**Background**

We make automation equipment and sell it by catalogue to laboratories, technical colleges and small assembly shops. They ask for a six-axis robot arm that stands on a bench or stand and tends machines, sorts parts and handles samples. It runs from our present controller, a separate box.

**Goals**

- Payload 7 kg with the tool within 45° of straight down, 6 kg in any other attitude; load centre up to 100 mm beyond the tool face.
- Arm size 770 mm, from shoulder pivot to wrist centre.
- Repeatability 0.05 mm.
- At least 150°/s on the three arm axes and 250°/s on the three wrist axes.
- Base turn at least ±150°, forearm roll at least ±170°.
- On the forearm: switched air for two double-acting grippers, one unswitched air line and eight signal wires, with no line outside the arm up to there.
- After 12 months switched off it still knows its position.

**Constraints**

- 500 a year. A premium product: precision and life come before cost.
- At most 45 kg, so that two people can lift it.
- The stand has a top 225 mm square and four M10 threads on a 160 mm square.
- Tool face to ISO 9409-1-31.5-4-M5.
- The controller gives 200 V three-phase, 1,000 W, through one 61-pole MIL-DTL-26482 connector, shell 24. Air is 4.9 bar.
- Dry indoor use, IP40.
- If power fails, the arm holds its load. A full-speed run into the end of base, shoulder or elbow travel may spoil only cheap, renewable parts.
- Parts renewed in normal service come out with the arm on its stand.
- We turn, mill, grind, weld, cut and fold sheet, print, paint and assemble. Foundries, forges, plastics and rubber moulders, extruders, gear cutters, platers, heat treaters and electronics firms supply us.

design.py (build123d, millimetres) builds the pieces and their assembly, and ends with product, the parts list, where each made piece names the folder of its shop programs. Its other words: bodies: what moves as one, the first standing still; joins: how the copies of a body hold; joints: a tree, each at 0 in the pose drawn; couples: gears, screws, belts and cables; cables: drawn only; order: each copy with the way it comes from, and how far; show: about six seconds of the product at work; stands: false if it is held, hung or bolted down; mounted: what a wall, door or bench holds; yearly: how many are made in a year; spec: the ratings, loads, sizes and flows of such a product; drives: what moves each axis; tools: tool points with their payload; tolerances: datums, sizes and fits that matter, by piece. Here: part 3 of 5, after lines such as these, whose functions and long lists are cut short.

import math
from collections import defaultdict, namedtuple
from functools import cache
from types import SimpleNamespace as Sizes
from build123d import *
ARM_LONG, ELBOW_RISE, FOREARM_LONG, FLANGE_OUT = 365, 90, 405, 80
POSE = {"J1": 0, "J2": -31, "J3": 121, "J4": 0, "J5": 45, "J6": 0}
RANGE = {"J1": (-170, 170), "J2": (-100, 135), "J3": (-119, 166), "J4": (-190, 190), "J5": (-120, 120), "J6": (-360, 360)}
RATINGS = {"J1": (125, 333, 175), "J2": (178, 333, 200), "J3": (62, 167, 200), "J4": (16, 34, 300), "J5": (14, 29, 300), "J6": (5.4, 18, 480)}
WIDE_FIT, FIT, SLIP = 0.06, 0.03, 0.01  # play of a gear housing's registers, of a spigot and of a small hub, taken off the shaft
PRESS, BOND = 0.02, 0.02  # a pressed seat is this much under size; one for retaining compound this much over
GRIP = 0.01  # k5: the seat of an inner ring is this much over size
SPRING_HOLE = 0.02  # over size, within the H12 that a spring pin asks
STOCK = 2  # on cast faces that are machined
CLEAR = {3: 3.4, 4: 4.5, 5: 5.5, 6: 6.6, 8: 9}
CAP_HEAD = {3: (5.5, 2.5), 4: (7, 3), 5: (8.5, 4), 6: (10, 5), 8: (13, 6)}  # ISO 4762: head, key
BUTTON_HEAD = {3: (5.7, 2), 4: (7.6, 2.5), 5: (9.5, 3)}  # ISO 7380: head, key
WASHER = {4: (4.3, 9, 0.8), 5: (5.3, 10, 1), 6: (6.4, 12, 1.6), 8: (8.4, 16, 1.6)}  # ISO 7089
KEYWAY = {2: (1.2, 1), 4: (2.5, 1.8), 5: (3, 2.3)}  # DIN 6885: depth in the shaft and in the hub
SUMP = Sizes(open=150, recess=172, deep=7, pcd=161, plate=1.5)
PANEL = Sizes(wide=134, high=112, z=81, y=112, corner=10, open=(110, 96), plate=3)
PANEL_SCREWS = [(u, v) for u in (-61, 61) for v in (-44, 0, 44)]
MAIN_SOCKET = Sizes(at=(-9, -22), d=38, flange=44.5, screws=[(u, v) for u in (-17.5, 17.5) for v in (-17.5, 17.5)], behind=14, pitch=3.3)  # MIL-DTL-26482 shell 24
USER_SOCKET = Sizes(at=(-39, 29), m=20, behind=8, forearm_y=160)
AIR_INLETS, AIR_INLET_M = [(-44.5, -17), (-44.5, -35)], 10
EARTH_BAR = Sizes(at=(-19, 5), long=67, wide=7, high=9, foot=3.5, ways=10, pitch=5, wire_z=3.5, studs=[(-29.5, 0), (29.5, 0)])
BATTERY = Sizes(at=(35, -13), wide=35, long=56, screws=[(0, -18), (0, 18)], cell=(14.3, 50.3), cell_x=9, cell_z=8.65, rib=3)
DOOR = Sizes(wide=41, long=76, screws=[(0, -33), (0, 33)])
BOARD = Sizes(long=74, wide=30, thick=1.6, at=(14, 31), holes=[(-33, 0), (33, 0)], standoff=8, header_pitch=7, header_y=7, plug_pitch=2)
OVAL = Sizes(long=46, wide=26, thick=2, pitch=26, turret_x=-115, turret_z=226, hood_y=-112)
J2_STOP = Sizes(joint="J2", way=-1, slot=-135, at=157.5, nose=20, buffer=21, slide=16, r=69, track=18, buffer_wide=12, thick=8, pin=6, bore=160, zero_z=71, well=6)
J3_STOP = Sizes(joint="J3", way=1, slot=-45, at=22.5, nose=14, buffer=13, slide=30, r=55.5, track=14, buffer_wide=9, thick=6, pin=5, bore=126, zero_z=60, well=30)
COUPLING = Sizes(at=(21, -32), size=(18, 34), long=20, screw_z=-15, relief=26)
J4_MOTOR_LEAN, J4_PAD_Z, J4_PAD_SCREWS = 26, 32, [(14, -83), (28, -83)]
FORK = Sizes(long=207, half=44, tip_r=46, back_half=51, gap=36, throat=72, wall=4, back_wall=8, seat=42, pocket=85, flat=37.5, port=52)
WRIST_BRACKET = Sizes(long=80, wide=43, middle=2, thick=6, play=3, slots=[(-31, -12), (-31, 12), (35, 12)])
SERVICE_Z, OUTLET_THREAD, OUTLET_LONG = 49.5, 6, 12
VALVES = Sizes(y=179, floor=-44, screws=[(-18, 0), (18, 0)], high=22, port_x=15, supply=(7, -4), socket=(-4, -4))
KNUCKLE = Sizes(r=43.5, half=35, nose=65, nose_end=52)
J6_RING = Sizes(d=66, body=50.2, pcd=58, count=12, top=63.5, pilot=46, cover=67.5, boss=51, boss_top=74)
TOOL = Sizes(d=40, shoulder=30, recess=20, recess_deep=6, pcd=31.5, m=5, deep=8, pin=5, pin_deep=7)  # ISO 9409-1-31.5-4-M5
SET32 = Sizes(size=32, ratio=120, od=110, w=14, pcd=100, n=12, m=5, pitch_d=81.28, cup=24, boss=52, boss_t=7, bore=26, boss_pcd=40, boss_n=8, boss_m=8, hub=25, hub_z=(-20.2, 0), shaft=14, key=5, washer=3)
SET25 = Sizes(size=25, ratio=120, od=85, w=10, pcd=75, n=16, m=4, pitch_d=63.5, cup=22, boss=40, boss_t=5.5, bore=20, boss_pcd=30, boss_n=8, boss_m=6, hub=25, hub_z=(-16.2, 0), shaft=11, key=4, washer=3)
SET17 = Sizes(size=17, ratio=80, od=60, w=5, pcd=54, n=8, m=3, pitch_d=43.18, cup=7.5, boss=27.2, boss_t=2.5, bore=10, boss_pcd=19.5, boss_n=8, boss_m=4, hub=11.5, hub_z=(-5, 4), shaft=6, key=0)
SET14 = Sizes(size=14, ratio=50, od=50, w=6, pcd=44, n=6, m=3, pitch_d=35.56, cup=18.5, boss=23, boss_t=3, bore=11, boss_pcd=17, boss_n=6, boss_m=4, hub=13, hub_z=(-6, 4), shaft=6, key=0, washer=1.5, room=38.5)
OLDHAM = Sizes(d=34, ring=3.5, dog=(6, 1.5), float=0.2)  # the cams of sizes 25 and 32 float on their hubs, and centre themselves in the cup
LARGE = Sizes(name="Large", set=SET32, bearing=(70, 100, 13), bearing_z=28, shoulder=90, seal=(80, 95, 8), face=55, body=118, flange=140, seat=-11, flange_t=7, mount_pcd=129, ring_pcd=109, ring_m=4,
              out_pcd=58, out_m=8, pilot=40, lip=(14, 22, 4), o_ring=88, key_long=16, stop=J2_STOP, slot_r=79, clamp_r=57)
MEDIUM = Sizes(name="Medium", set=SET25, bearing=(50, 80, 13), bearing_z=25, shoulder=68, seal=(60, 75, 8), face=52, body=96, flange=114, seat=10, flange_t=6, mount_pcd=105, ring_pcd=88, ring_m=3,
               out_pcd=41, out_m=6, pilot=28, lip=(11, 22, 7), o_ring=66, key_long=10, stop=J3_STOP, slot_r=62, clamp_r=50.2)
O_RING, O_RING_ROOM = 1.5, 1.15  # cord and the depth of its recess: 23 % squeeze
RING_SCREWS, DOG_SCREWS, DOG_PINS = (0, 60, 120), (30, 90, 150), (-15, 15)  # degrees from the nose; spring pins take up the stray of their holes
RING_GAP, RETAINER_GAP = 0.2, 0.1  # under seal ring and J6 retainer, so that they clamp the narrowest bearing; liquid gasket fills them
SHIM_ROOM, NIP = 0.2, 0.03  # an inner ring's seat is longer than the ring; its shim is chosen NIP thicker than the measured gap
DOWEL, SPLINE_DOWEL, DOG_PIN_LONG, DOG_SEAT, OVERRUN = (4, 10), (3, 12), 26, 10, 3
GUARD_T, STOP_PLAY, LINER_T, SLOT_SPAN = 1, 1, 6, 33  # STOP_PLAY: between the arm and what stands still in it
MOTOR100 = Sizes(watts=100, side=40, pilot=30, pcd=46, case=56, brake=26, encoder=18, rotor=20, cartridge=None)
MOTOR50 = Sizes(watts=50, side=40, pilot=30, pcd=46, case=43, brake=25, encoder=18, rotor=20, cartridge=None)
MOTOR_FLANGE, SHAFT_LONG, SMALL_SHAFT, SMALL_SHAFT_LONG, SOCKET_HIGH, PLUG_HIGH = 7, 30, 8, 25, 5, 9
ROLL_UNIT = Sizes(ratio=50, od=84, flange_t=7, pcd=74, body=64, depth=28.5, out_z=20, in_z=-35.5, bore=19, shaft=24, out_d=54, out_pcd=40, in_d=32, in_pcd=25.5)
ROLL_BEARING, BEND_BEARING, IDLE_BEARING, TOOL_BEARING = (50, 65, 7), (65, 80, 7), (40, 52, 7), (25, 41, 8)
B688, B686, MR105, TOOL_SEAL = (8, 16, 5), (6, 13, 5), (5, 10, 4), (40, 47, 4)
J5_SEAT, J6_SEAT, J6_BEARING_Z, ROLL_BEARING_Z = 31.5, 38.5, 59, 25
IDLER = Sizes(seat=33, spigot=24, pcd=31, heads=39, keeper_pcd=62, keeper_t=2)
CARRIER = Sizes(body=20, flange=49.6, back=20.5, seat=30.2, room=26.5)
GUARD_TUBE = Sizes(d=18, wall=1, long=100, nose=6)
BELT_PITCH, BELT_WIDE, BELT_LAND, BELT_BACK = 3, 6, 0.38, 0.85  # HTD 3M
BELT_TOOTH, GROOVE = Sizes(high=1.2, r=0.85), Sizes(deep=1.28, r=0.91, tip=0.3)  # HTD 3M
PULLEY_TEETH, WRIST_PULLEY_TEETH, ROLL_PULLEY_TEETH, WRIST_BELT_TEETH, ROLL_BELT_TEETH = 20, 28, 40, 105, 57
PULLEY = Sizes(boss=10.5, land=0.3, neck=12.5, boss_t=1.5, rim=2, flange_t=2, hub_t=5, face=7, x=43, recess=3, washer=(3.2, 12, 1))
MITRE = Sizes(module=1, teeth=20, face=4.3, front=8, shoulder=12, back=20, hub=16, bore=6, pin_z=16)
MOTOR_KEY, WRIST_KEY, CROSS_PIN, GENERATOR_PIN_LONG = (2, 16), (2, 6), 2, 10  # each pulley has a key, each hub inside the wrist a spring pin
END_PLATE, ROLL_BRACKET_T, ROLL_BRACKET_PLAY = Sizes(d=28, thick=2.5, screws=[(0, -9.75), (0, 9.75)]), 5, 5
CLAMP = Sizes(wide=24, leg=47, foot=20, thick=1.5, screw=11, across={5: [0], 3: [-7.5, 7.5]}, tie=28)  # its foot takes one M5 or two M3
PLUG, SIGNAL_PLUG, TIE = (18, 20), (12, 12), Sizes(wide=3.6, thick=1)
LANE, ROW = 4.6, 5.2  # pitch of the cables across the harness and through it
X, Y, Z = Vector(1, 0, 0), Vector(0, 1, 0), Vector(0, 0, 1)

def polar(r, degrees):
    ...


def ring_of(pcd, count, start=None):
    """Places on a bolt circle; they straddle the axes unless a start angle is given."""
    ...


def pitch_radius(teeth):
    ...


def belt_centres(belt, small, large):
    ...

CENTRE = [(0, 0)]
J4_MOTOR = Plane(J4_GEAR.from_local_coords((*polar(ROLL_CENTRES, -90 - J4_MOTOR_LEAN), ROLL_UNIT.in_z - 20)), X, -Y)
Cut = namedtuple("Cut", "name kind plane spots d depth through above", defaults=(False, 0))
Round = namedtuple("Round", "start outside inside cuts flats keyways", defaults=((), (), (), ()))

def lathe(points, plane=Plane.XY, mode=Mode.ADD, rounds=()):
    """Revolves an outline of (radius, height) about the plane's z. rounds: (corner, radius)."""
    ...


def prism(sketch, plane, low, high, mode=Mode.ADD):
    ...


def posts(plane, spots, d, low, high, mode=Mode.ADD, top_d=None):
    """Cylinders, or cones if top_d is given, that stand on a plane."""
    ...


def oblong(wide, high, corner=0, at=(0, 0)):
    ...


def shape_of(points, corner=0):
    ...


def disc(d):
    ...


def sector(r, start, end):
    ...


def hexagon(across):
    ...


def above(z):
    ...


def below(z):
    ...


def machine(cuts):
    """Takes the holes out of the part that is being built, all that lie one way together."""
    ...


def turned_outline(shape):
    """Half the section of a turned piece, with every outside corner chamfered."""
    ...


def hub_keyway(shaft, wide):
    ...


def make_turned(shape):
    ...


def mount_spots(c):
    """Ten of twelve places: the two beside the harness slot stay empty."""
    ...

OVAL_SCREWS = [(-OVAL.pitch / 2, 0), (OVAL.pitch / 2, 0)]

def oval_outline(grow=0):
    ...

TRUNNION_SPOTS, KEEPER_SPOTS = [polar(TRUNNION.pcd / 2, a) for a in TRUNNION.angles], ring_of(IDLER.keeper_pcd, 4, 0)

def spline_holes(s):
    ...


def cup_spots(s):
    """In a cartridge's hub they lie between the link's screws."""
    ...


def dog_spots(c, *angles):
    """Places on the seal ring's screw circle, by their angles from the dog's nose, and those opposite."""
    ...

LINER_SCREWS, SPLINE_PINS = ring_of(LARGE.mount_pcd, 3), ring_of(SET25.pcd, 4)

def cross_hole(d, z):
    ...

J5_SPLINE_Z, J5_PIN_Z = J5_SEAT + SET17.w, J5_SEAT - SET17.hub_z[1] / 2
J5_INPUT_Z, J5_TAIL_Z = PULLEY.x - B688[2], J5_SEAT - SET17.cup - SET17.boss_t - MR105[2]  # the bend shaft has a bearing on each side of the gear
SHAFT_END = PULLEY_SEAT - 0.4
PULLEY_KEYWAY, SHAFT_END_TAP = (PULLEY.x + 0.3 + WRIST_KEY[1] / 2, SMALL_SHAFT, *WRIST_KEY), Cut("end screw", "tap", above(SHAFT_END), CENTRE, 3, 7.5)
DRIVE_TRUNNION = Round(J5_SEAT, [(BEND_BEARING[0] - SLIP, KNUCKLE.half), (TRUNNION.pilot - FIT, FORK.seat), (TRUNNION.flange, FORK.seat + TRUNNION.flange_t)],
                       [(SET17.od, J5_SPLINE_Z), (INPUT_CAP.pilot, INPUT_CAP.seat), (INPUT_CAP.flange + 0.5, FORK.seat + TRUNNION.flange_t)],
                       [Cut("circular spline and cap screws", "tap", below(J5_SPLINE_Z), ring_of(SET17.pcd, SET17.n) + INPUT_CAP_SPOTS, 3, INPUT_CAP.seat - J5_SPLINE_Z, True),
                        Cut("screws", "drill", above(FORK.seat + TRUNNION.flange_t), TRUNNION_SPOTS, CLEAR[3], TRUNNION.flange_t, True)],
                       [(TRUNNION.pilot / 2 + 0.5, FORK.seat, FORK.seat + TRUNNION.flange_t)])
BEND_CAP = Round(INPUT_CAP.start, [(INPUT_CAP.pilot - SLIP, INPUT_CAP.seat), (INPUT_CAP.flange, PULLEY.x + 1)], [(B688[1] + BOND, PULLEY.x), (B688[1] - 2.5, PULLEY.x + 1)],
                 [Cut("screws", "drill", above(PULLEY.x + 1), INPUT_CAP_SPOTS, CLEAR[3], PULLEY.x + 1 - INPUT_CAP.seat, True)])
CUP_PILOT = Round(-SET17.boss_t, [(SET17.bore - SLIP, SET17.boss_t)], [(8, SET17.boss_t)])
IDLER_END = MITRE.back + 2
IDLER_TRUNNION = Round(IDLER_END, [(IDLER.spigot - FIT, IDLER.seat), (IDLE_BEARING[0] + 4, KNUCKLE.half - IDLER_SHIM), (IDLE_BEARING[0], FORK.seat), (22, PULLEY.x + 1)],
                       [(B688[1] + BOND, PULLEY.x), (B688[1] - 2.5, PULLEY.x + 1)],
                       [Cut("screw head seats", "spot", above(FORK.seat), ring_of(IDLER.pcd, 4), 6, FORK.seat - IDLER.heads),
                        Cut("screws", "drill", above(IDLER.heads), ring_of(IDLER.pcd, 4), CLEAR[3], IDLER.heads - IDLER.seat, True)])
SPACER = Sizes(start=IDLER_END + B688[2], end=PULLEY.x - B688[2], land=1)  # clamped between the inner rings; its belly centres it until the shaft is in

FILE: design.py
BEARING_SPACER = Round(SPACER.start, [(PULLEY.boss, SPACER.start + SPACER.land), (B688[1] - 0.5, SPACER.end - SPACER.land), (PULLEY.boss, SPACER.end)], [(SMALL_SHAFT + FIT, SPACER.end)])
BEND_SHAFT = Round(J5_TAIL_Z, [(MR105[0] - SLIP, J5_SEAT - SET17.hub_z[1] - 2), (SET17.shaft - SLIP, J5_SPLINE_Z), (PULLEY.boss, J5_INPUT_Z), (SMALL_SHAFT, SHAFT_END)],
                   cuts=[cross_hole(SET17.shaft, J5_PIN_Z), SHAFT_END_TAP], keyways=[PULLEY_KEYWAY])
CROSS_SHAFT = Round(MITRE.front, [(MITRE.bore - SLIP, MITRE.back), (PULLEY.boss, IDLER_END), (SMALL_SHAFT, SHAFT_END)],
                    cuts=[cross_hole(MITRE.bore, MITRE.pin_z), SHAFT_END_TAP], keyways=[PULLEY_KEYWAY])


def make_drive_trunnion():
    return make_turned(DRIVE_TRUNNION)


def make_bend_cap():
    return make_turned(BEND_CAP)


def make_cup_pilot():
    return make_turned(CUP_PILOT)


def make_idler_trunnion():
    return make_turned(IDLER_TRUNNION)


def make_bearing_spacer():
    return make_turned(BEARING_SPACER)


def make_bend_shaft():
    return make_turned(BEND_SHAFT)


def make_cross_shaft():
    return make_turned(CROSS_SHAFT)


# ================================================================ J6, along NOSE
J6_SPLINE_Z, J6_INPUT_END, J6_BEARING_TOP = J6_SEAT - SET14.w, J6_SEAT + SET14.hub_z[1] + 2, J6_BEARING_Z + TOOL_BEARING[2]
J6_PIN_Z, RETAINER_SPOTS = J6_SEAT + SET14.hub_z[1] / 2, ring_of(J6_RING.pcd, 4, 0)
J6_RING_SPOTS, J6_DOWELS = ring_of(J6_RING.pcd, J6_RING.count), ring_of(SET14.pcd, 2, 0)
PINION_SHAFT = Round(MITRE.front, [(MITRE.bore - SLIP, MITRE.back), (8, CARRIER.back + 1), (B686[0], J6_INPUT_END)],
                     cuts=[cross_hole(MITRE.bore, MITRE.pin_z), cross_hole(SET14.shaft, J6_PIN_Z)])
# A round dowel and a diamond pin centre spline and carrier on the outer ring, and only the ring fits the wrist's bore.
PINION_CARRIER = Round(CARRIER.back, [(CARRIER.body, CARRIER.seat), (CARRIER.flange, J6_SPLINE_Z)], [(B686[1] - 2, CARRIER.back + 1), (B686[1] + BOND, J6_SPLINE_Z - 1), (SET14.room, J6_SPLINE_Z)],
                       [Cut("screws", "drill", above(J6_SPLINE_Z), ring_of(SET14.pcd, SET14.n), CLEAR[3], J6_SPLINE_Z - CARRIER.seat, True),
                        Cut("dowels", "ream", above(J6_SPLINE_Z), J6_DOWELS, SPLINE_DOWEL[0] + BOND, J6_SPLINE_Z - CARRIER.seat, True)])
OUTER_RING = Round(J6_SEAT, [(J6_RING.body - FIT, KNUCKLE.nose_end), (J6_RING.d, J6_RING.top - RETAINER_GAP), (J6_RING.pilot - FIT, J6_BEARING_TOP - 0.3)],
                   [(SET14.room, J6_BEARING_Z - 2), (37, J6_BEARING_Z), (TOOL_BEARING[1], J6_BEARING_TOP - 0.3)],
                   [Cut("circular spline screws", "tap", below(J6_SEAT), ring_of(SET14.pcd, SET14.n), 3, 9),
                    Cut("retainer screws", "tap", below(KNUCKLE.nose_end), RETAINER_SPOTS, 3, J6_RING.top - KNUCKLE.nose_end, True),
                    Cut("dowels", "ream", below(J6_SEAT), J6_DOWELS, SPLINE_DOWEL[0] - PRESS, 5),
                    Cut("screws", "drill", below(KNUCKLE.nose_end), J6_RING_SPOTS, CLEAR[3], J6_RING.top - KNUCKLE.nose_end, True)])
RETAINER = Round(J6_RING.top, [(J6_RING.d, J6_RING.cover), (J6_RING.boss, J6_RING.boss_top)],
                 [(J6_RING.pilot, J6_BEARING_TOP), (36, J6_BEARING_TOP + 1.5), (TOOL.d + 2, J6_RING.boss_top - TOOL_SEAL[2]), (TOOL_SEAL[1], J6_RING.boss_top)],
                 [Cut("screws", "drill", above(J6_RING.cover), J6_RING_SPOTS + RETAINER_SPOTS, CLEAR[3], J6_RING.cover - J6_RING.top, True)])
TOOL_FLANGE = Round(J6_SEAT + SET14.cup - SET14.boss_t + 0.5, [(SET14.bore - FIT, J6_BEARING_Z - SHIM_ROOM), (TOOL_BEARING[0] + GRIP, J6_BEARING_TOP), (TOOL.shoulder, J6_BEARING_TOP + 2), (TOOL.d, FLANGE_OUT)],
                    [(0, FLANGE_OUT - TOOL.recess_deep), (TOOL.recess, FLANGE_OUT)],
                    [Cut("flexspline screws", "tap", below(J6_BEARING_Z - SHIM_ROOM), cup_spots(SET14), SET14.boss_m, 7),
                     Cut("tool screws", "tap", above(FLANGE_OUT), ring_of(TOOL.pcd, 4), TOOL.m, TOOL.deep),
                     Cut("tool pin", "ream", above(FLANGE_OUT), [(0, TOOL.pcd / 2)], TOOL.pin, TOOL.pin_deep)])


def make_pinion_shaft():
    return make_turned(PINION_SHAFT)


def make_pinion_carrier():
    return make_turned(PINION_CARRIER)


def make_outer_ring():
    return make_turned(OUTER_RING)


def make_retainer():
    return make_turned(RETAINER)


def make_tool_flange():
    return make_turned(TOOL_FLANGE)


# ================================================================ sheet pieces
# An angle has a leg too: its y rises from the outer corner, as the foot's y runs from it; span is the bend's stretch of x.
Sheet = namedtuple("Sheet", "blank thick leg span", defaults=(None, None))


def pierced(outline, *holes, slots=(), slot=None):
    """An outline with round holes, each (diameter, places), and with slots along x; slot is (travel, width)."""
    with BuildSketch() as blank:
        add(outline)
        for d, spots in holes:
            with Locations(*spots):
                Circle(d / 2, mode=Mode.SUBTRACT)
        if slots:
            with Locations(*slots):
                SlotCenterToCenter(*slot, mode=Mode.SUBTRACT)
    return blank.sketch


def shifted(spots, by):
    return [(u + by[0], v + by[1]) for u, v in spots]


def make_sheet(sheet, cuts=()):
    t = sheet.thick
    with BuildPart() as piece:
        prism(sheet.blank, Plane.XY, 0, t)
        if sheet.leg:
            with BuildSketch(mode=Mode.PRIVATE) as bend:
                with Locations((2 * t, 2 * t)):
                    Circle(2 * t)
                    Circle(t, mode=Mode.SUBTRACT)
                Rectangle(4 * t, 4 * t, mode=Mode.INTERSECT)
            prism(bend.sketch, Plane.YZ, *sheet.span)
            prism(sheet.leg, Plane.XZ, -t, 0)
        machine(cuts)
    return piece.part


def cup_clamp(s):
    return Sheet(pierced(disc(s.boss + 1), (s.bore + 0.3 if s.key else s.bore - 2, CENTRE), (CLEAR[s.boss_m], cup_spots(s))), s.washer)


def race_clamp(s, d, bearing_z):
    """Ground on both faces, it seats the flexspline on the hub and presses the bearing's inner ring through a shim. Returns its blank and its holes."""
    thick = bearing_z - SHIM_ROOM - s.cup
    return Sheet(pierced(disc(d), (s.bore + 0.2, CENTRE)), thick), [Cut("screws", "drill", above(thick), cup_spots(s), CLEAR[s.boss_m], thick, True)]


def stop_dog(c):
    """A ring on the seal ring, with the nose that meets the buffers. Returns its blank and its holes."""
    stop = c.stop
    with BuildSketch() as dog:
        Circle(c.body / 2)
        add(sector(stop.r + stop.track / 2 - STOP_PLAY, stop.at - stop.nose / 2, stop.at + stop.nose / 2))
        fillet([v for v in dog.vertices() if abs(v.Y) > 1], 1.5)
        Circle(c.bearing[1] / 2 + 0.4, mode=Mode.SUBTRACT)
    top = above(stop.thick)
    return Sheet(dog.sketch, stop.thick), [
        Cut("room for the seal ring's screws", "plunge", below(0), [(u, -v) for u, v in dog_spots(c, *RING_SCREWS)], DOG_SEAT, c.ring_m + 0.5 - GUARD_T),
        Cut("screw head seats", "plunge", top, dog_spots(c, *DOG_SCREWS), DOG_SEAT, c.ring_m),
        Cut("screws", "drill", top.offset(-c.ring_m), dog_spots(c, *DOG_SCREWS), CLEAR[c.ring_m], stop.thick - c.ring_m, True),
        Cut("pins and zero pin", "ream", top, dog_spots(c, *DOG_PINS) + [polar(stop.r, stop.at)], stop.pin + SPRING_HOLE, stop.thick, True)]


def stop_buffer(stop):
    """Its round end sits in the end of the track, which is wider, so that it can bulge. Returns its blank and its hole."""
    with BuildSketch() as buffer:
        add(sector(stop.bore, 0, stop.buffer))
        with Locations((stop.r, 0)):
            Circle(stop.track / 2)
        Circle(stop.r + stop.buffer_wide / 2, mode=Mode.INTERSECT)
        Circle(stop.r - stop.buffer_wide / 2, mode=Mode.SUBTRACT)
    return Sheet(buffer.sketch, stop.thick), [Cut("screw", "tap", above(stop.thick), [(stop.r, 0)], 3, stop.thick, True)]


def harness_guard(c):
    """A smooth wall between the harness and the track of the stop."""
    return Sheet(pierced(disc(c.stop.bore - 2 * STOP_PLAY), (c.bearing[1] + 0.8, CENTRE), (DOG_SEAT, dog_spots(c, *RING_SCREWS)),
                         (CLEAR[c.ring_m], dog_spots(c, *DOG_SCREWS)), (c.stop.pin + 0.2, dog_spots(c, *DOG_PINS))), GUARD_T)


def harness_liner():
    """The floor of the J2 loop, which stands above the heads of the gear's screws. Returns its blank and its holes."""
    with BuildSketch() as liner:
        add(sector(J2_STOP.bore / 2 - STOP_PLAY, SLOT_SPAN, 360 - SLOT_SPAN))
        Circle(LARGE.body / 2 + 0.3, mode=Mode.SUBTRACT)
        for u, v in mount_spots(LARGE):
            SlotCenterPoint((0.9 * u, 0.9 * v), (u, v), CAP_HEAD[SET32.m][0] + 1, mode=Mode.SUBTRACT)
    return Sheet(liner.sketch, LINER_T), [Cut("screw head seats", "spot", above(LINER_T), LINER_SCREWS, 6, 3.5), Cut("screws", "drill", above(LINER_T - 3.5), LINER_SCREWS, CLEAR[3], LINER_T - 3.5, True)]


def shaft_end_plate():
    """Screwed to the shaft's end and to the wave generator, which it so holds both ways."""
    return Sheet(pierced(disc(END_PLATE.d), (CLEAR[4], CENTRE), (CLEAR[3], END_PLATE.screws)), END_PLATE.thick)


def bearing_keeper():
    return Sheet(pierced(disc(IDLER.keeper_pcd + 9), (IDLE_BEARING[1] - 3.5, CENTRE), (CLEAR[3], KEEPER_SPOTS)), IDLER.keeper_t)


SMALL_MOTOR_SPOTS = ring_of(MOTOR50.pcd, 2, 135)


def wrist_motor_plate():
    """Thick aluminium, which leads the motor's heat into the fork. Returns its blank and its holes."""
    b = WRIST_BRACKET
    blank = pierced(oblong(b.long, b.wide, 5, (b.middle, 0)), (MOTOR50.pilot + 0.3, CENTRE), slots=b.slots, slot=(b.play, CLEAR[4]))
    return Sheet(blank, b.thick), [Cut("motor screws", "tap", above(b.thick), SMALL_MOTOR_SPOTS, 4, b.thick, True)]


def roll_motor_bracket():
    t, (u, v), half = ROLL_BRACKET_T, (J4_MOTOR.origin.X, J4_MOTOR.origin.Z - J4_PAD_Z), MOTOR100.side / 2
    left, right = J4_PAD_SCREWS[0][0] - 8.5, J4_PAD_SCREWS[1][0] + 8.5
    slots = shifted(J4_PAD_SCREWS, (0, t - J4_MOTOR.origin.Y))
    with BuildSketch() as leg:
        Polygon((u - half, v - half), (u + half, v - half), (u + half, 3 * t), (left, 3 * t), (left, 2 * t), (right, 2 * t), (right, v), (u + half + 6, v + half), (u - half, v + half), align=None)
        fillet([p for p in leg.vertices() if abs(p.Y - 2 * t) > 0.01], 1.2)
    with BuildSketch() as foot:
        Polygon((left, 2 * t), (right, 2 * t), (right, slots[0][1] + 8), (left, slots[0][1] + 8), align=None)
        fillet(foot.vertices().group_by(Axis.Y)[-1], 3)
    sheet = Sheet(pierced(foot.sketch, slots=slots, slot=(ROLL_BRACKET_PLAY, CLEAR[5])), t, pierced(leg.sketch, (MOTOR100.pilot + 0.3, [(u, v)])), (left, right))
    return sheet, [Cut("motor screws", "tap", Plane.XZ, shifted(SMALL_MOTOR_SPOTS, (u, v)), 4, t, True)]


CLAMP_HOLES = [(0, s * (CLAMP.wide + TIE.thick) / 2) for s in (-1, 1)]


def harness_clamp():
    """A tie goes round the leg or through its two holes, which also take the elbow coupling's screws."""
    t, half = CLAMP.thick, CLAMP.wide / 2
    ends = []
    for long in (CLAMP.foot, CLAMP.leg):
        with BuildSketch() as end:
            Polygon((-half, 2 * t), (half, 2 * t), (half, long), (-half, long), align=None)
            fillet(end.vertices().group_by(Axis.Y)[-1], 4)
        ends.append(end.sketch)
    foot = pierced(ends[0], *[(CLEAR[m], [(u, CLAMP.screw) for u in across]) for m, across in CLAMP.across.items()])
    return Sheet(foot, t, pierced(ends[1], (CLEAR[4], shifted(CLAMP_HOLES, (0, CLAMP.tie)))), (-half, half))


def harness_tongue():
    return Sheet(pierced(oblong(CLAMP.foot + 18, CLAMP.wide, 4, (CLAMP.foot / 2, 0)), (CLEAR[4], CENTRE)), CLAMP.thick)


def connector_plate():
    with BuildSketch() as outline:
        add(oblong(PANEL.wide - 1, PANEL.high - 1, PANEL.corner))
        add(oblong(BATTERY.wide + 2, BATTERY.long + 2, 2, BATTERY.at), mode=Mode.SUBTRACT)
    return Sheet(pierced(outline.sketch, (CLEAR[4], PANEL_SCREWS), (MAIN_SOCKET.d + 0.5, [MAIN_SOCKET.at]), (USER_SOCKET.m + 0.4, [USER_SOCKET.at]), (AIR_INLET_M + 0.4, AIR_INLETS)), PANEL.plate)


def battery_door():
    """It carries the cell holder, and comes out with it on slack leads. Returns its blank and its holes"""
    return Sheet(pierced(oblong(DOOR.wide, DOOR.long, 4), (CLEAR[3], DOOR.screws)), PANEL.plate), [Cut("holder screws", "tap", above(PANEL.plate), BATTERY.screws, 3, PANEL.plate, True)]


CONNECTOR_PLATE_CUTS = [
    Cut("socket and door screws", "tap", above(PANEL.plate), shifted(MAIN_SOCKET.screws, MAIN_SOCKET.at) + shifted(DOOR.screws, BATTERY.at), 3, PANEL.plate, True),
    Cut("standoffs", "drill", above(PANEL.plate), shifted(BOARD.holes, BOARD.at), 4.2, PANEL.plate, True),
    Cut("earth studs", "drill", above(PANEL.plate), shifted(EARTH_BAR.studs, EARTH_BAR.at), 4, PANEL.plate, True),
]


def bottom_plate():
    return Sheet(pierced(disc(SUMP.recess - 1), (CLEAR[4], ring_of(SUMP.pcd, 4))), SUMP.plate)


def oval_plate():
    return Sheet(pierced(oval_outline(), (CLEAR[4], OVAL_SCREWS)), OVAL.thick)


def make_large_race_clamp():
    return make_sheet(*race_clamp(SET32, LARGE.seal[0], LARGE.bearing_z))


def make_medium_race_clamp():
    return make_sheet(*race_clamp(SET25, MEDIUM.seal[0], MEDIUM.bearing_z))


def make_small_race_clamp():
    return make_sheet(*race_clamp(SET14, TOOL.shoulder, J6_BEARING_Z - J6_SEAT))


def make_large_cup_clamp():
    return make_sheet(cup_clamp(SET32))


def make_medium_cup_clamp():
    return make_sheet(cup_clamp(SET25))


def make_small_cup_clamp():
    return make_sheet(cup_clamp(SET14))


def make_shoulder_stop_dog():
    return make_sheet(*stop_dog(LARGE))


def make_elbow_stop_dog():
    return make_sheet(*stop_dog(MEDIUM))


def make_shoulder_buffer():
    return make_sheet(*stop_buffer(J2_STOP))


def make_elbow_buffer():
    return make_sheet(*stop_buffer(J3_STOP))


def make_shoulder_harness_guard():
    return make_sheet(harness_guard(LARGE))


def make_elbow_harness_guard():
    return make_sheet(harness_guard(MEDIUM))


def make_harness_liner():
    return make_sheet(*harness_liner())


def make_shaft_end_plate():
    return make_sheet(shaft_end_plate())


def make_bearing_keeper():
    return make_sheet(bearing_keeper())


def make_wrist_motor_plate():
    return make_sheet(*wrist_motor_plate())


def make_roll_motor_bracket():
    return make_sheet(*roll_motor_bracket())


def make_harness_clamp():
    return make_sheet(harness_clamp())


def make_harness_tongue():
    return make_sheet(harness_tongue())


def make_connector_plate():
    return make_sheet(connector_plate(), CONNECTOR_PLATE_CUTS)


def make_battery_door():
    return make_sheet(*battery_door())


def make_bottom_plate():
    return make_sheet(bottom_plate())


def make_oval_plate():
    return make_sheet(oval_plate())


def make_backup_board():
    return make_sheet(Sheet(pierced(oblong(BOARD.long, BOARD.wide), (3.2, BOARD.holes)), BOARD.thick))


# ================================================================ bought parts
def shank(m, long):
    return [(0, -long), (0.38 * m, -long), (m / 2, 0.12 * m - long), (m / 2, 0)]


def make_cap_screw(m, long):
    head, key = CAP_HEAD[m]
    with BuildPart() as screw:
        lathe([*shank(m, long), (head / 2, 0), (head / 2, 0.9 * m), (0.45 * head, m), (0, m)])
        prism(hexagon(key), Plane.XY, 0.45 * m, m, Mode.SUBTRACT)
    return screw.part

def make_button_screw(m, long):
    (head, key), high = BUTTON_HEAD[m], 0.55 * m
    with BuildPart() as screw:
        with BuildSketch(Plane.XZ):
            with BuildLine():
                Polyline((0.22 * head, high), (0, high), *shank(m, long), (head / 2, 0), (head / 2, 0.15 * high))
                RadiusArc((head / 2, 0.15 * high), (0.22 * head, high), -0.6 * head)
            make_face()
        revolve(axis=Axis.Z)
        prism(hexagon(key), Plane.XY, 0.35 * high, high, Mode.SUBTRACT)
    return screw.part


def make_set_screw(m, long):
    with BuildPart() as screw:
        lathe([*shank(m, long), (0, 0)])
        prism(hexagon(m / 2), Plane.XY, -0.4 * m, 0, Mode.SUBTRACT)
    return screw.part


def make_sleeve(bore, d, long, start=0):
    with BuildPart() as sleeve:
        lathe([(bore / 2, start), (d / 2, start), (d / 2, start + long), (bore / 2, start + long)])
    return sleeve.part


def make_race_shim(bore, d):
    return make_sleeve(bore + 0.1, d, SHIM_ROOM + NIP)


def make_pin(d, long):
    return make_turned(Round(0, [(d, long)]))


def make_spring_pin(d, long):
    """ISO 8752, as it sits in its hole."""
    with BuildPart() as pin:
        add(make_turned(Round(0, [(d, long)], [(0.6 * d, long)])))
        prism(oblong(d, 0.1 * d, 0, (d / 2, 0)), Plane.XY, 0, long, Mode.SUBTRACT)
    return pin.part


def make_diamond_pin():
    """Its two lands stand across the line to the round dowel, so that the holes' distance may stray."""
    (d, long), land, head = SPLINE_DOWEL, 0.5, J6_SEAT - CARRIER.seat
    relief = [(land / 2, -d), (land / 2, -d / 2), (0.4 * d, 0), (land / 2, d / 2), (land / 2, d), (d, d), (d, -d)]
    with BuildPart() as pin:
        add(make_pin(d, long))
        for s in (-1, 1):
            prism(shape_of([(s * x, s * y) for x, y in relief]), Plane.XY, -1, head, Mode.SUBTRACT)
    return pin.part


def make_nut(m, across, thick):
    with BuildPart() as nut:
        prism(hexagon(across), Plane.XY, 0, thick)
        posts(Plane.XY, CENTRE, m, 0, thick, Mode.SUBTRACT)
    return nut.part


def make_o_ring(bore):
    with BuildPart() as ring:
        Torus((bore + O_RING) / 2, O_RING / 2)
    return ring.part


def make_lip_seal(size):
    """Its open side, toward the grease, is at the top."""
    r, h, w = size[0] / 2, (size[1] - size[0]) / 2, size[2]
    with BuildPart() as seal:
        lathe([(r + a * h, b * w) for a, b in ((0.88, 0), (1, 0.1), (1, 0.9), (0.88, 1), (0.74, 1), (0.74, 0.28), (0.42, 0.28), (0.42, 0.95), (0.26, 0.95), (0, 0.72), (0.26, 0.28), (0.26, 0))])
    return seal.part


def make_race(size, outer, rollers=False):
    """One ring of a bearing. The row of balls or rollers is a ridge on the inner ring"""
    bore, d, wide = size
    pitch, row, edge = (bore + d) / 4 - 0.4 * rollers, (d - bore) / (9 if rollers else 10), 0.05 * wide
    seat, land, tip = (d / 2, pitch + 0.25, pitch + row + 0.04) if outer else (bore / 2, pitch - 0.25, pitch + row)
    inward = -edge if outer else edge
    with BuildPart() as ring:
        lathe([(land, 0), (seat + inward, 0), (seat, edge), (seat, wide - edge), (seat + inward, wide), (land, wide), (land, wide / 2 + tip - land), (tip, wide / 2), (land, wide / 2 - tip + land)])
    return ring.part


def make_small_race(size, outer):
    bore, d, wide = size
    split = bore + 0.32 * (d - bore)
    return make_turned(Round(0, [(d, wide)], [(split + 0.1, wide)]) if outer else Round(0, [(split, wide)], [(bore, wide)]))


# ---------------------------------------------------------------- strain wave gears; cam and cup are round, and the fine teeth are smooth faces
def make_circular_spline(s):
    dowels = [Cut("dowels", "ream", Plane.XY, J6_DOWELS, SPLINE_DOWEL[0] + BOND, s.w, True)] * (s is SET14)
    return make_turned(Round(-s.w, [(s.od, 0)], [(s.pitch_d + 0.16, 0)], [Cut("screws", "drill", Plane.XY, spline_holes(s), CLEAR[s.m], s.w, True), *dowels]))


def make_flexspline(s):
    r, t, boss, bore, web = 0.4965 * s.pitch_d, 0.012 * s.pitch_d, s.boss / 2, s.bore / 2, s.cup - 0.8
    with BuildPart() as cup:
        lathe([(bore, s.cup), (boss, s.cup), (boss, web), (r - 4 * t, web), (r - t / 2, web - 3.5 * t), (r - t / 2, t), (r, 0), (r, -s.w), (r - 1.5 * t, -s.w),
               (r - 1.5 * t, web - 4 * t), (r - 4.5 * t, web - t), (boss, web - t), (boss, s.cup - s.boss_t), (bore, s.cup - s.boss_t)])
        machine([Cut("screws", "drill", above(s.cup), cup_spots(s), CLEAR[s.boss_m], s.boss_t, True)])
    return cup.part


GENERATOR_TAPS = Cut("end plate screws", "spot", Plane.XY, END_PLATE.screws, 3, 7)


def oldham_faces(s):
    """The faces of the Oldham ring: it lies between the hub's flange and the cam."""
    return 0.3 - s.w - OLDHAM.ring, 0.3 - s.w


def make_wave_generator(s):
    r, balls = 0.475 * s.pitch_d, 0.41 * s.pitch_d
    with BuildPart() as generator:
        posts(Plane.XY, CENTRE, 2 * r, 0.3 - s.w, -0.1 if s.key else -0.3)
        lathe([(0.93 * balls, -s.w), (1.07 * balls, -s.w), (1.07 * balls, 1.5 - s.w), (0.93 * balls, 1.5 - s.w)], mode=Mode.SUBTRACT)
        if s.key:
            prism(oblong(OLDHAM.dog[0], OLDHAM.d - 1), above(oldham_faces(s)[1]), 0.1 - OLDHAM.dog[1], 0)
            posts(Plane.XY, CENTRE, s.hub + 2 * OLDHAM.float, *s.hub_z, Mode.SUBTRACT)
        else:
            posts(Plane.XY, CENTRE, s.hub, *s.hub_z)
            posts(Plane.XY, CENTRE, s.shaft, *s.hub_z, Mode.SUBTRACT)
            machine([cross_hole(s.hub, s.hub_z[1] / 2)])
    return generator.part


def make_oldham_ring(s):
    (low, high), (wide, deep) = oldham_faces(s), OLDHAM.dog
    with BuildPart() as ring:
        prism(pierced(disc(OLDHAM.d), (s.hub + 2 * OLDHAM.float, CENTRE)), Plane.XY, low, high)
        prism(oblong(2 * OLDHAM.d, wide + FIT), above(low), 0, deep, Mode.SUBTRACT)
        prism(oblong(wide + FIT, 2 * OLDHAM.d), above(high), -deep, 0, Mode.SUBTRACT)
    return ring.part


def make_generator_hub(s):
    face = oldham_faces(s)[0]
    with BuildPart() as hub:
        add(make_turned(Round(s.hub_z[0], [(OLDHAM.d, face), (s.hub, s.hub_z[1])], cuts=[GENERATOR_TAPS])))
        prism(oblong(OLDHAM.d - 2, OLDHAM.dog[0]), above(face), 0, OLDHAM.dog[1] - 0.1)
        posts(Plane.XY, CENTRE, s.shaft, *s.hub_z, Mode.SUBTRACT)
        prism(hub_keyway(s.shaft, s.key), Plane.XY, *s.hub_z, Mode.SUBTRACT)
    return hub.part


def make_roll_reducer_housing():
    u = ROLL_UNIT
    return make_turned(Round(-u.depth, [(u.body, 0), (u.od, u.flange_t), (u.body, u.out_z - 1)], [(u.shaft + 0.2, 2), (u.out_d + 0.2, u.out_z - 1)],
                             [Cut("screws", "drill", above(u.flange_t), ring_of(u.pcd, 12), 3.5, u.flange_t, True)]))


ROLL_OUTPUT_TAPS = Cut("screws", "spot", above(ROLL_UNIT.out_z), ring_of(ROLL_UNIT.out_pcd, 12), 3, 5)
ROLL_INPUT_TAPS = Cut("screws", "spot", below(ROLL_UNIT.in_z), ring_of(ROLL_UNIT.in_pcd, 6), 3, 5)


def make_roll_reducer_output():
    u = ROLL_UNIT
    return make_turned(Round(2.1, [(u.out_d, u.out_z)], [(u.shaft + 0.9, u.out_z - 1), (u.shaft + 5, u.out_z)], [ROLL_OUTPUT_TAPS]))


def make_roll_reducer_input():
    u = ROLL_UNIT
    return make_turned(Round(u.in_z, [(u.in_d, -u.depth - 0.4), (u.shaft, u.out_z + 1)], [(u.bore, u.out_z + 1)], [ROLL_INPUT_TAPS]))


# ---------------------------------------------------------------- servo motors: the flange's face is z = 0, the socket looks along x
def motor_section(m):
    with BuildSketch() as outline:
        Rectangle(m.side, m.side)
        with GridLocations(m.side, m.side, 2, 2):
            RectangleRounded(m.side / 4 + 5, m.side / 4 + 5, m.side / 15, mode=Mode.SUBTRACT)
    return outline.sketch


def socket_plane(m):
    return Plane((m.side / 2 + SOCKET_HIGH, 0 if m.cartridge else -4, -m.case - m.brake / 2), Y, X)


def encoder_socket(m):
    return Plane((m.side / 2 + SOCKET_HIGH, 0, -m.case - m.brake - SIGNAL_PLUG[1] / 2 - 1), Y, X)


def shaft_tip(m):
    return SHAFT_LONG if m.cartridge else SMALL_SHAFT_LONG


def shaft_d(m):
    return m.cartridge.set.shaft if m.cartridge else SMALL_SHAFT


def shaft_tap(m):
    return Cut("end screw", "spot", above(shaft_tip(m)), CENTRE, 4, 11)


def motor_keyway(m):
    c = m.cartridge
    (wide, long), end = ((c.set.key, c.key_long), 2) if c else (MOTOR_KEY, 1)
    return shaft_tip(m) - end - long / 2, shaft_d(m), wide, long


def make_stator(m):
    with BuildPart() as stator:
        prism(oblong(m.side, m.side, m.side / 12), Plane.XY, -MOTOR_FLANGE, 0)
        prism(motor_section(m), Plane.XY, -m.case, -MOTOR_FLANGE)
        lathe(turned_outline(Round(-1, [(m.pilot - 0.02, 3 if m.cartridge else 2.4)])))
        posts(Plane.XY, CENTRE, shaft_d(m) + 0.06, -m.case, 3, Mode.SUBTRACT)
        posts(Plane.XY, CENTRE, m.rotor + 0.8, 7.5 - m.case, -MOTOR_FLANGE - 2.5, Mode.SUBTRACT)
        machine([Cut("screws", "drill", Plane.XY, ring_of(m.pcd, 4), CLEAR[4], MOTOR_FLANGE, True)])
    return stator.part


def make_rotor(m):
    c, tip, start = m.cartridge, shaft_tip(m), -m.case - m.brake - 10
    steps = [(6, start + 12), (shaft_d(m), 8 - m.case), (m.rotor, -MOTOR_FLANGE - 3), (shaft_d(m), tip)]
    return make_turned(Round(start, steps, cuts=[shaft_tap(m)] * bool(c), keyways=[motor_keyway(m)]))


def plug_room(size, mouth):
    prism(oblong(size[0] - 4, size[1] - 4), mouth, 0.5 - SOCKET_HIGH, 0, Mode.SUBTRACT)
    prism(oblong(2, 2, 0, (size[0] / 2 - 2, 2)), mouth, 0.5 - SOCKET_HIGH, 0, Mode.SUBTRACT)  # key
    prism(oblong(5, size[1] + 1), mouth, -4, -2, Mode.SUBTRACT)  # latch windows


def make_brake(m):
    socket = socket_plane(m)
    with BuildPart() as brake:
        prism(motor_section(m), Plane.XY, -m.case - m.brake, -m.case)
        posts(Plane.XY, CENTRE, shaft_d(m) + 0.4, -m.case - m.brake, -m.case, Mode.SUBTRACT)
        prism(oblong(*PLUG, 1.5), socket, -SOCKET_HIGH, 0)
        plug_room(PLUG, socket)
    return brake.part


def make_encoder(m):
    top = -m.case - m.brake
    with BuildPart() as encoder:
        lathe([(0, top - m.encoder), (m.side / 2 - 2, top - m.encoder), (m.side / 2 - 1, top), (3.2, top), (3.2, top - 11), (0, top - 11)], rounds=[(1, 3)])
        screws = ring_of(m.side - 9, 4)
        posts(below(top - m.encoder), screws, 5.5, -3.5, 0, Mode.SUBTRACT)
        posts(below(top - m.encoder), screws, 4, -3.5, -1.5)
        prism(oblong(*SIGNAL_PLUG, 1.5), encoder_socket(m), -2 * SOCKET_HIGH, 0)
        plug_room(SIGNAL_PLUG, encoder_socket(m))
    return encoder.part


def make_plug(size):
    half = size[1] / 2 - 2
    with BuildPart() as plug:
        prism(oblong(*size, 1.5), Plane.XY, 0, PLUG_HIGH)
        prism(oblong(size[0] - 4.1, 2 * half - 0.1), Plane.XY, 0.7 - SOCKET_HIGH, 0)
        prism(oblong(1.8, 1.8, 0, (size[0] / 2 - 2, 2)), Plane.XY, 0.7 - SOCKET_HIGH, 0)
        prism(shape_of([(-half - 0.5, -2.05), (0.1 - half, -3.8), (half - 0.1, -3.8), (half + 0.5, -2.05)]), Plane.YZ, -2, 2)
    return plug.part


COUPLING_TAPS = Cut("screws", "spot", Plane((COUPLING.size[0] / 2, 0, COUPLING.screw_z), Z, X), CLAMP_HOLES, 4, 8)
COUPLING_AIR = [(s * ROW / 2, s * LANE) for s in (-1, 1)]


def make_coupling_socket():
    with BuildPart() as socket:
        prism(pierced(oblong(*COUPLING.size, 1.5), (2.5, COUPLING_AIR)), Plane.XY, -COUPLING.long, 0)
        plug_room(COUPLING.size, Plane.XY)
        machine([COUPLING_TAPS])
    return socket.part


def make_coupling_plug():
    with BuildPart() as plug:
        add(make_plug(COUPLING.size))
        posts(Plane.XY, COUPLING_AIR, 2.5, -SOCKET_HIGH, PLUG_HIGH, Mode.SUBTRACT)
    return plug.part


# ---------------------------------------------------------------- belts and mitre gears
def make_belt(teeth, large):
    """The small pulley stands at the origin and the other on +x; the belt's width is centred on z = 0. The teeth have no root fillets"""
    centres, r1, r2 = belt_centres(teeth, PULLEY_TEETH, large), pitch_radius(PULLEY_TEETH), pitch_radius(large)
    lean = math.asin((r2 - r1) / centres)
    first, run = r1 * (math.pi / 2 - lean), centres * math.cos(lean)

    def upper(s, out):
        """The point that lies s along the upper half of the pitch line, and out beyond it."""
        turn = math.pi - min(s, first) / r1 - max(0, s - first - run) / r2
        along = min(max(s - first, 0), run) / run
        return Vector(along * centres, 0) + Vector(math.cos(turn), math.sin(turn)) * (r1 + along * (r2 - r1) + out)

    with BuildSketch() as outline:
        for out, mode in ((BELT_BACK, Mode.ADD), (-BELT_LAND, Mode.SUBTRACT)):
            a, b = upper(first, out), upper(first + run, out)
            with BuildLine():
                ThreePointArc((a.X, -a.Y), (-r1 - out, 0), a)
                Line(a, b)
                ThreePointArc(b, (centres + r2 + out, 0), (b.X, -b.Y))
                Line((b.X, -b.Y), (a.X, -a.Y))
            make_face(mode=mode)
        tips = [upper(k * BELT_PITCH, BELT_TOOTH.r - BELT_TOOTH.high - BELT_LAND) for k in range((teeth + 1) // 2)]
        with Locations(*tips, *[(p.X, -p.Y) for p in tips[1:]]):
            Circle(BELT_TOOTH.r)
    with BuildPart() as belt:
        prism(outline.sketch, Plane.XY, -BELT_WIDE / 2, BELT_WIDE / 2)
    return belt.part


def make_mitre_gear():
    """The apex of its pitch cone is the origin."""
    r, slant = MITRE.module * MITRE.teeth / 2, math.sqrt(0.5)
    cone = r / slant
    toe = 1 - MITRE.face / cone

    def flank(h):
        """Radius at the hub's shoulder and half the tooth's angle, h modules above the pitch cone."""
        rolled = [math.acos(min(1, cone * math.cos(math.radians(20)) / (cone + out))) for out in (0, h)]
        half = (math.pi / 4 - 0.03) / cone + (math.tan(rolled[0]) - rolled[0]) - (math.tan(rolled[1]) - rolled[1])
        return (r + h * slant) * MITRE.shoulder / (r - h * slant), math.degrees(half / slant)

    side = [flank(h) for h in (-1.25, -0.6, 0, 0.55, 1.1)]
    star = shape_of([polar(out, 360 * k / MITRE.teeth + a) for k in range(MITRE.teeth) for out, a in [(out, -a) for out, a in side] + side[::-1]])
    with BuildPart() as gear:
        loft([above(MITRE.shoulder / 2) * star.scale(0.5, (0, 0, 0)), above(MITRE.shoulder) * star], ruled=True)
        tip = (r + slant, r - slant)
        lathe([(0, MITRE.front), (2 * r * toe - MITRE.front, MITRE.front), (tip[0] * toe, tip[1] * toe), tip, (MITRE.hub / 2, MITRE.shoulder), (0, MITRE.shoulder)], mode=Mode.INTERSECT)
        posts(Plane.XY, CENTRE, MITRE.hub, MITRE.shoulder, MITRE.back)
        posts(Plane.XY, CENTRE, MITRE.bore, 0, MITRE.back, Mode.SUBTRACT)
        machine([cross_hole(MITRE.hub, MITRE.pin_z)])
    return gear.part


# ---------------------------------------------------------------- sockets, air and battery
def make_main_socket():
    with BuildPart() as socket:
        prism(pierced(oblong(MAIN_SOCKET.flange, MAIN_SOCKET.flange, 4), (CLEAR[3], MAIN_SOCKET.screws)), Plane.XY, 0, 3)
        lathe(turned_outline(Round(-MAIN_SOCKET.behind, [(MAIN_SOCKET.d, 20)], [(0, 6), (MAIN_SOCKET.d - 5, 20)])))
        posts(Plane.XY, CENTRE + [spot for k in range(1, 5) for spot in ring_of(2 * k * MAIN_SOCKET.pitch, 6 * k)], 1, 6, 15)
        prism(oblong(3, 3, 0, (0, MAIN_SOCKET.d / 2 - 3)), Plane.XY, 6, 19)
    return socket.part


def make_user_socket():
    with BuildPart() as socket:
        lathe(turned_outline(Round(-USER_SOCKET.behind, [(USER_SOCKET.m, 0), (25, 3), (USER_SOCKET.m, 16)], [(0, 12), (15, 16)])))
        posts(Plane.XY, ring_of(10, 8) + ring_of(3.5, 2), 1.2, 6, 12, Mode.SUBTRACT)
        plug_room(SIGNAL_PLUG, below(-USER_SOCKET.behind))
    return socket.part


def make_socket_cap():
    with BuildPart() as cap:
        lathe([(USER_SOCKET.m / 2, 0), (12, 0), (12.3, 9), (14, 9), (14, 14), (0, 14), (0, 10), (USER_SOCKET.m / 2, 10)], rounds=[(4, 1)])
    return cap.part


def make_air_inlet():
    with BuildPart() as union:
        lathe(turned_outline(Round(-16, [(AIR_INLET_M, 0), (11.5, 13), (8, 14), (11, 15.5)])))
        prism(hexagon(13), Plane.XY, 0, 4)
        posts(Plane.XY, CENTRE, 4, -16, 16, Mode.SUBTRACT)
    return union.part


def make_air_outlet():
    with BuildPart() as outlet:
        lathe(turned_outline(Round(-OUTLET_LONG, [(3.2, -OUTLET_THREAD), (6, 1)])))
        prism(hexagon(8), Plane.XY, 0, 5)
        posts(Plane.XY, CENTRE, 2, -OUTLET_LONG, 5, Mode.SUBTRACT)
        posts(Plane.XY, CENTRE, 5, 1, 5, Mode.SUBTRACT)  # M5 port
    return outlet.part


VALVE_TAPS = Cut("screws", "spot", below(0), VALVES.screws, 4, 8)
VALVE_PORTS = [(x, y) for y in (-7.5, 0, 7.5) for x in (-VALVES.port_x, VALVES.port_x)]
VALVE_SOCKET = Plane((*VALVES.socket, VALVES.high + 2), X, Z)


def make_valve_manifold():
    with BuildPart() as valves:
        prism(oblong(48, 23, 2), Plane.XY, 0, 10)
        for y in (-7.5, 0, 7.5):
            prism(oblong(46, 7, 1, (0, y)), Plane.XY, 10, VALVES.high - 3)
        posts(Plane.XY, [*VALVE_PORTS, VALVES.supply], 6, VALVES.high - 3, VALVES.high)
        prism(oblong(*SIGNAL_PLUG, 1.5), VALVE_SOCKET, -SOCKET_HIGH, 0)
        plug_room(SIGNAL_PLUG, VALVE_SOCKET)
        machine([VALVE_TAPS])
    return valves.part


def make_tube_grommet():
    r, bore = GUARD_TUBE.d / 2 - 0.25, GUARD_TUBE.d / 2 - GUARD_TUBE.wall - 0.2
    with BuildPart() as grommet:
        lathe([(r, -2.5), (r + 1.5, -2.5), (r + 1.5, 2), (bore, 2), (bore, 0), (r, 0)], rounds=[(3, 1.5)])
    return grommet.part


def make_tube_boot():
    """Shrunk over the guard tube's front end and onto the harness."""
    r, shrunk = GUARD_TUBE.d / 2, 0.2
    with BuildPart() as boot:
        lathe([(r - shrunk, -GUARD_TUBE.nose), (r + 1.2, -GUARD_TUBE.nose), (r + 1.2, 1), (r, 3), (r - 1.2, 3), (r - 1.2, 0), (r - shrunk, 0)])
    return boot.part


def make_port_plug():
    """Its catch is a ramp, which takes up the cast wall's tolerance. The slits between its fingers are left out"""
    r = (FORK.port - STOCK) / 2
    with BuildPart() as plug:
        lathe([(0, 0), (r - 1.2, 0), (r - 1.2, -8), (r - 0.4, -8), (r + 0.6, -4.6), (r - 0.05, -3.5), (r - 0.05, 0), (r + 2.5, 0), (r + 2, 1), (0, 1)])
    return plug.part


def make_cell():
    d, long = BATTERY.cell
    return make_turned(Round(-long / 2, [(d, long / 2 - 1.2), (5, long / 2)]))


def make_battery_holder():
    d, long = BATTERY.cell
    with BuildPart() as holder:
        prism(oblong(BATTERY.wide, BATTERY.long, 1.5), Plane.XY, 0, 12)
        posts(Plane.XZ, [(s * BATTERY.cell_x, BATTERY.cell_z + 0.15) for s in (-1, 1)], d + 0.3, -long / 2 - 0.4, long / 2, Mode.SUBTRACT)
        posts(Plane.XY, BATTERY.screws, 6.2, BATTERY.rib, 12, Mode.SUBTRACT)
        posts(Plane.XY, BATTERY.screws, CLEAR[3], 0, BATTERY.rib, Mode.SUBTRACT)
    return holder.part


def make_ring_terminal(m):
    with BuildPart() as terminal:
        prism(pierced(oblong(m + 4, m + 11, 3.9, (0, -3.5)), (m + 0.3, CENTRE)), Plane.XY, 0, 0.8)
        posts(Plane.XZ, [(0, 2.1)], 4, 7, 14)
    return terminal.part


EARTH_WAYS = [(k - (EARTH_BAR.ways - 1) / 2) * EARTH_BAR.pitch for k in range(EARTH_BAR.ways)]


def make_earth_bar():
    """One wire to a way, each under a screw of its own."""
    b = EARTH_BAR
    with BuildPart() as bar:
        prism(pierced(oblong(b.long, b.wide), (CLEAR[4], b.studs)), Plane.XY, 0, b.foot)
        prism(oblong(b.ways * b.pitch, b.wide), Plane.XY, b.foot, b.high)
        posts(Plane.XZ, [(u, b.wire_z) for u in EARTH_WAYS], 3, -b.wide, b.wide, Mode.SUBTRACT)
        posts(above(b.high), [(u, 0) for u in EARTH_WAYS], 4, 0, 2)
        prism(oblong(b.long, 0.6), above(b.high), 1, 2, Mode.SUBTRACT)
    return bar.part


def make_cable_tie():
    """Drawn shut round the harness and the leg of its clamp."""
    span, deep = CLAMP.wide, 2 * ROW + CLAMP.thick + 0.5
    with BuildPart() as tie:
        prism(oblong(span + 2 * TIE.thick, deep + 2 * TIE.thick, 1.2, (0, -deep / 2)), Plane.XY, -TIE.wide / 2, TIE.wide / 2)
        prism(oblong(5, 4, 0.5, (0, -deep - 2)), Plane.XY, -TIE.wide / 2 - 1, TIE.wide / 2 + 1)
        prism(oblong(span, deep, 0, (0, -deep / 2)), Plane.XY, -TIE.wide, TIE.wide, Mode.SUBTRACT)
    return tie.part


# ================================================================ assembly: each copy's place, its body and its step in the order
PLACES, BODIES, JOINS, JOINTS, COUPLES, DRIVES, PLUGS = defaultdict(list), defaultdict(list, base=[]), [], [], [], [], {}
STOPPED = {"J2": "Shoulder", "J3": "Elbow"}
CAP, BRIGHT, BUTTON = "Cap screw M{}x{}, thread lock", "Cap screw M{}x{}, stainless, thread lock", "Button screw M{}x{}, nylon patch"
WITH_WASHER = "Cap screw M{}x{}, captive washer, thread lock"


def xyz(vector):
    return [round(c, 6) + 0.0 for c in vector]


def on(frame, plane):
    return Plane(frame * plane.location)


def turned(plane, degrees):
    return on(plane.location, Plane((0, 0, 0), (*polar(1, degrees), 0), Z))


def moved(plane, u, v):
    return Plane(plane.from_local_coords((u, v, 0)), plane.x_dir, plane.z_dir)


def crosswise(plane, x):
    """The plane that looks along this one's x, at x."""
    return Plane(plane.from_local_coords((x, 0, 0)), plane.y_dir, plane.x_dir)


def copy_of(name, body, plane):
    PLACES[name].append(plane.location)
    BODIES[body].append(f"{name}-{len(PLACES[name])}")
    return BODIES[body][-1]


def last(name):
    return f"{name}-{len(PLACES[name])}"


def hinge(name, fixed, moving, plane):
    """Ranges are the controller's. J1, J2 and J3 meet a buffer 2 to 3 degrees further on, J5 meets the fork's throat, J4 and J6 have no stop."""
    JOINTS.append({"name": name, "type": "hinge", "on": fixed, "moves": moving, "at": xyz(plane.origin), "axis": xyz(plane.z_dir)})
    if name in RANGE:
        JOINTS[-1]["range"] = [end - POSE[name] for end in RANGE[name]]


class Bench:
    """A place where pieces are put together. Each comes in along its plane's z: from above, or with way=-1 from below."""

    def __init__(self, name):
        self.name, self.steps = name, []

    def step(self, copies, direction, travel=250):
        self.steps.append({"put": copies, "from": xyz(direction), "travel": travel} if any("put" in step for step in self.steps) else {"put": copies})

    def put(self, name, body, plane, way=1, spots=CENTRE, **joins):
        copies = [copy_of(name, body, moved(plane, u, v)) for u, v in spots]
        self.step(copies, way if isinstance(way, Vector) else plane.z_dir * way)
        JOINS.extend([copy, other, how] for copy in copies for how, other in joins.items())
        return copies[0]

    def screws(self, m, long, body, plane, spots, kind=CAP):
        self.put(kind.format(m, long), body, plane, 1, spots)

    def slot_screws(self, m, long, body, plane, spots):
        """A washer bridges each slot. It comes captive on its screw, ISO 10644, and is drawn as a piece of its own"""
        self.put(f"Washer M{m}", body, plane, spots=spots)
        self.screws(m, long, body, plane.offset(WASHER[m][2]), spots, WITH_WASHER)

    def set_screw(self, m, long, body, plane, tip):
        self.put(f"Set screw M{m}x{long}, thread lock", body, crosswise(plane, tip + long))
        self.steps[-1]["travel"] = 40

    def cross_pin(self, long, body, plane, shaft, hub):
        pin = self.put(f"Spring pin {CROSS_PIN}x{long}", body, crosswise(plane, -long / 2), press=shaft)
        JOINS.append([pin, hub, "press"])
        self.steps[-1]["travel"] = 40

    def key(self, name, body, plane, keyway):
        z, _, wide, _ = keyway
        self.put(name, body, plane.offset(z))
        self.by_way_of(plane.x_dir * (KEYWAY[wide][0] + 0.3), plane.z_dir * 60)

    def by_way_of(self, *moves, **words):
        """The last piece's way out of its place, move by move."""
        self.steps[-1] = {"put": self.steps[-1]["put"], "path": [xyz(move) for move in moves], **words}

    def bearing(self, name, outer, inner, plane, way, **joins):
        rings = [copy_of(f"{name} outer ring", outer, plane), copy_of(f"{name} inner ring", inner, plane)]
        self.step(rings, plane.z_dir * way)
        JOINS.extend([rings[0], seat, how] for how, seat in joins.items())

    def motor(self, joint, m, body, plane, rotor_turn=0):
        rotor, name = f"{joint} rotor", f"Motor {m.watts} W"
        parts = [copy_of(f"{name} stator", body, plane), copy_of(f"{name} rotor", rotor, turned(plane, rotor_turn)), copy_of(f"{name} brake", body, plane), copy_of(f"{name} encoder", body, plane)]
        self.step(parts, -plane.z_dir)
        PLUGS[joint] = on(plane.location, socket_plane(m))
        self.put("Motor plug", body, PLUGS[joint], snap=parts[2])
        PLUGS[f"{joint} encoder"] = on(plane.location, encoder_socket(m))
        self.put("Encoder plug", body, PLUGS[f"{joint} encoder"], snap=parts[3])
        hinge(rotor, body, rotor, plane)
        DRIVES.append({"joint": joint, "by": parts[:2], **dict(zip(("rated", "peak", "speed"), RATINGS[joint])), "brake": True})

    def wind(self, name, body, plane, how="wound"):
        """An endless belt is slipped over its pulleys with the motor slid in, not wound"""
        self.steps.append({"put": [copy_of(name, body, plane)], "in_place": how})

    def fit(self, bench, direction, travel=250):
        self.steps.append({"group": bench.name, "steps": bench.steps})
        self.step([f"@{bench.name}"], direction, travel)


def geared(follower, joint, ratio, generator, cup):
    COUPLES.append({"follows": follower, "drive": joint, "ratio": ratio, "between": [generator, cup], "unit": True})


def belted(follower, driver, pulleys, belt):
    COUPLES.append({"follows": follower, "drive": driver, "between": pulleys, "belt": last(belt)})
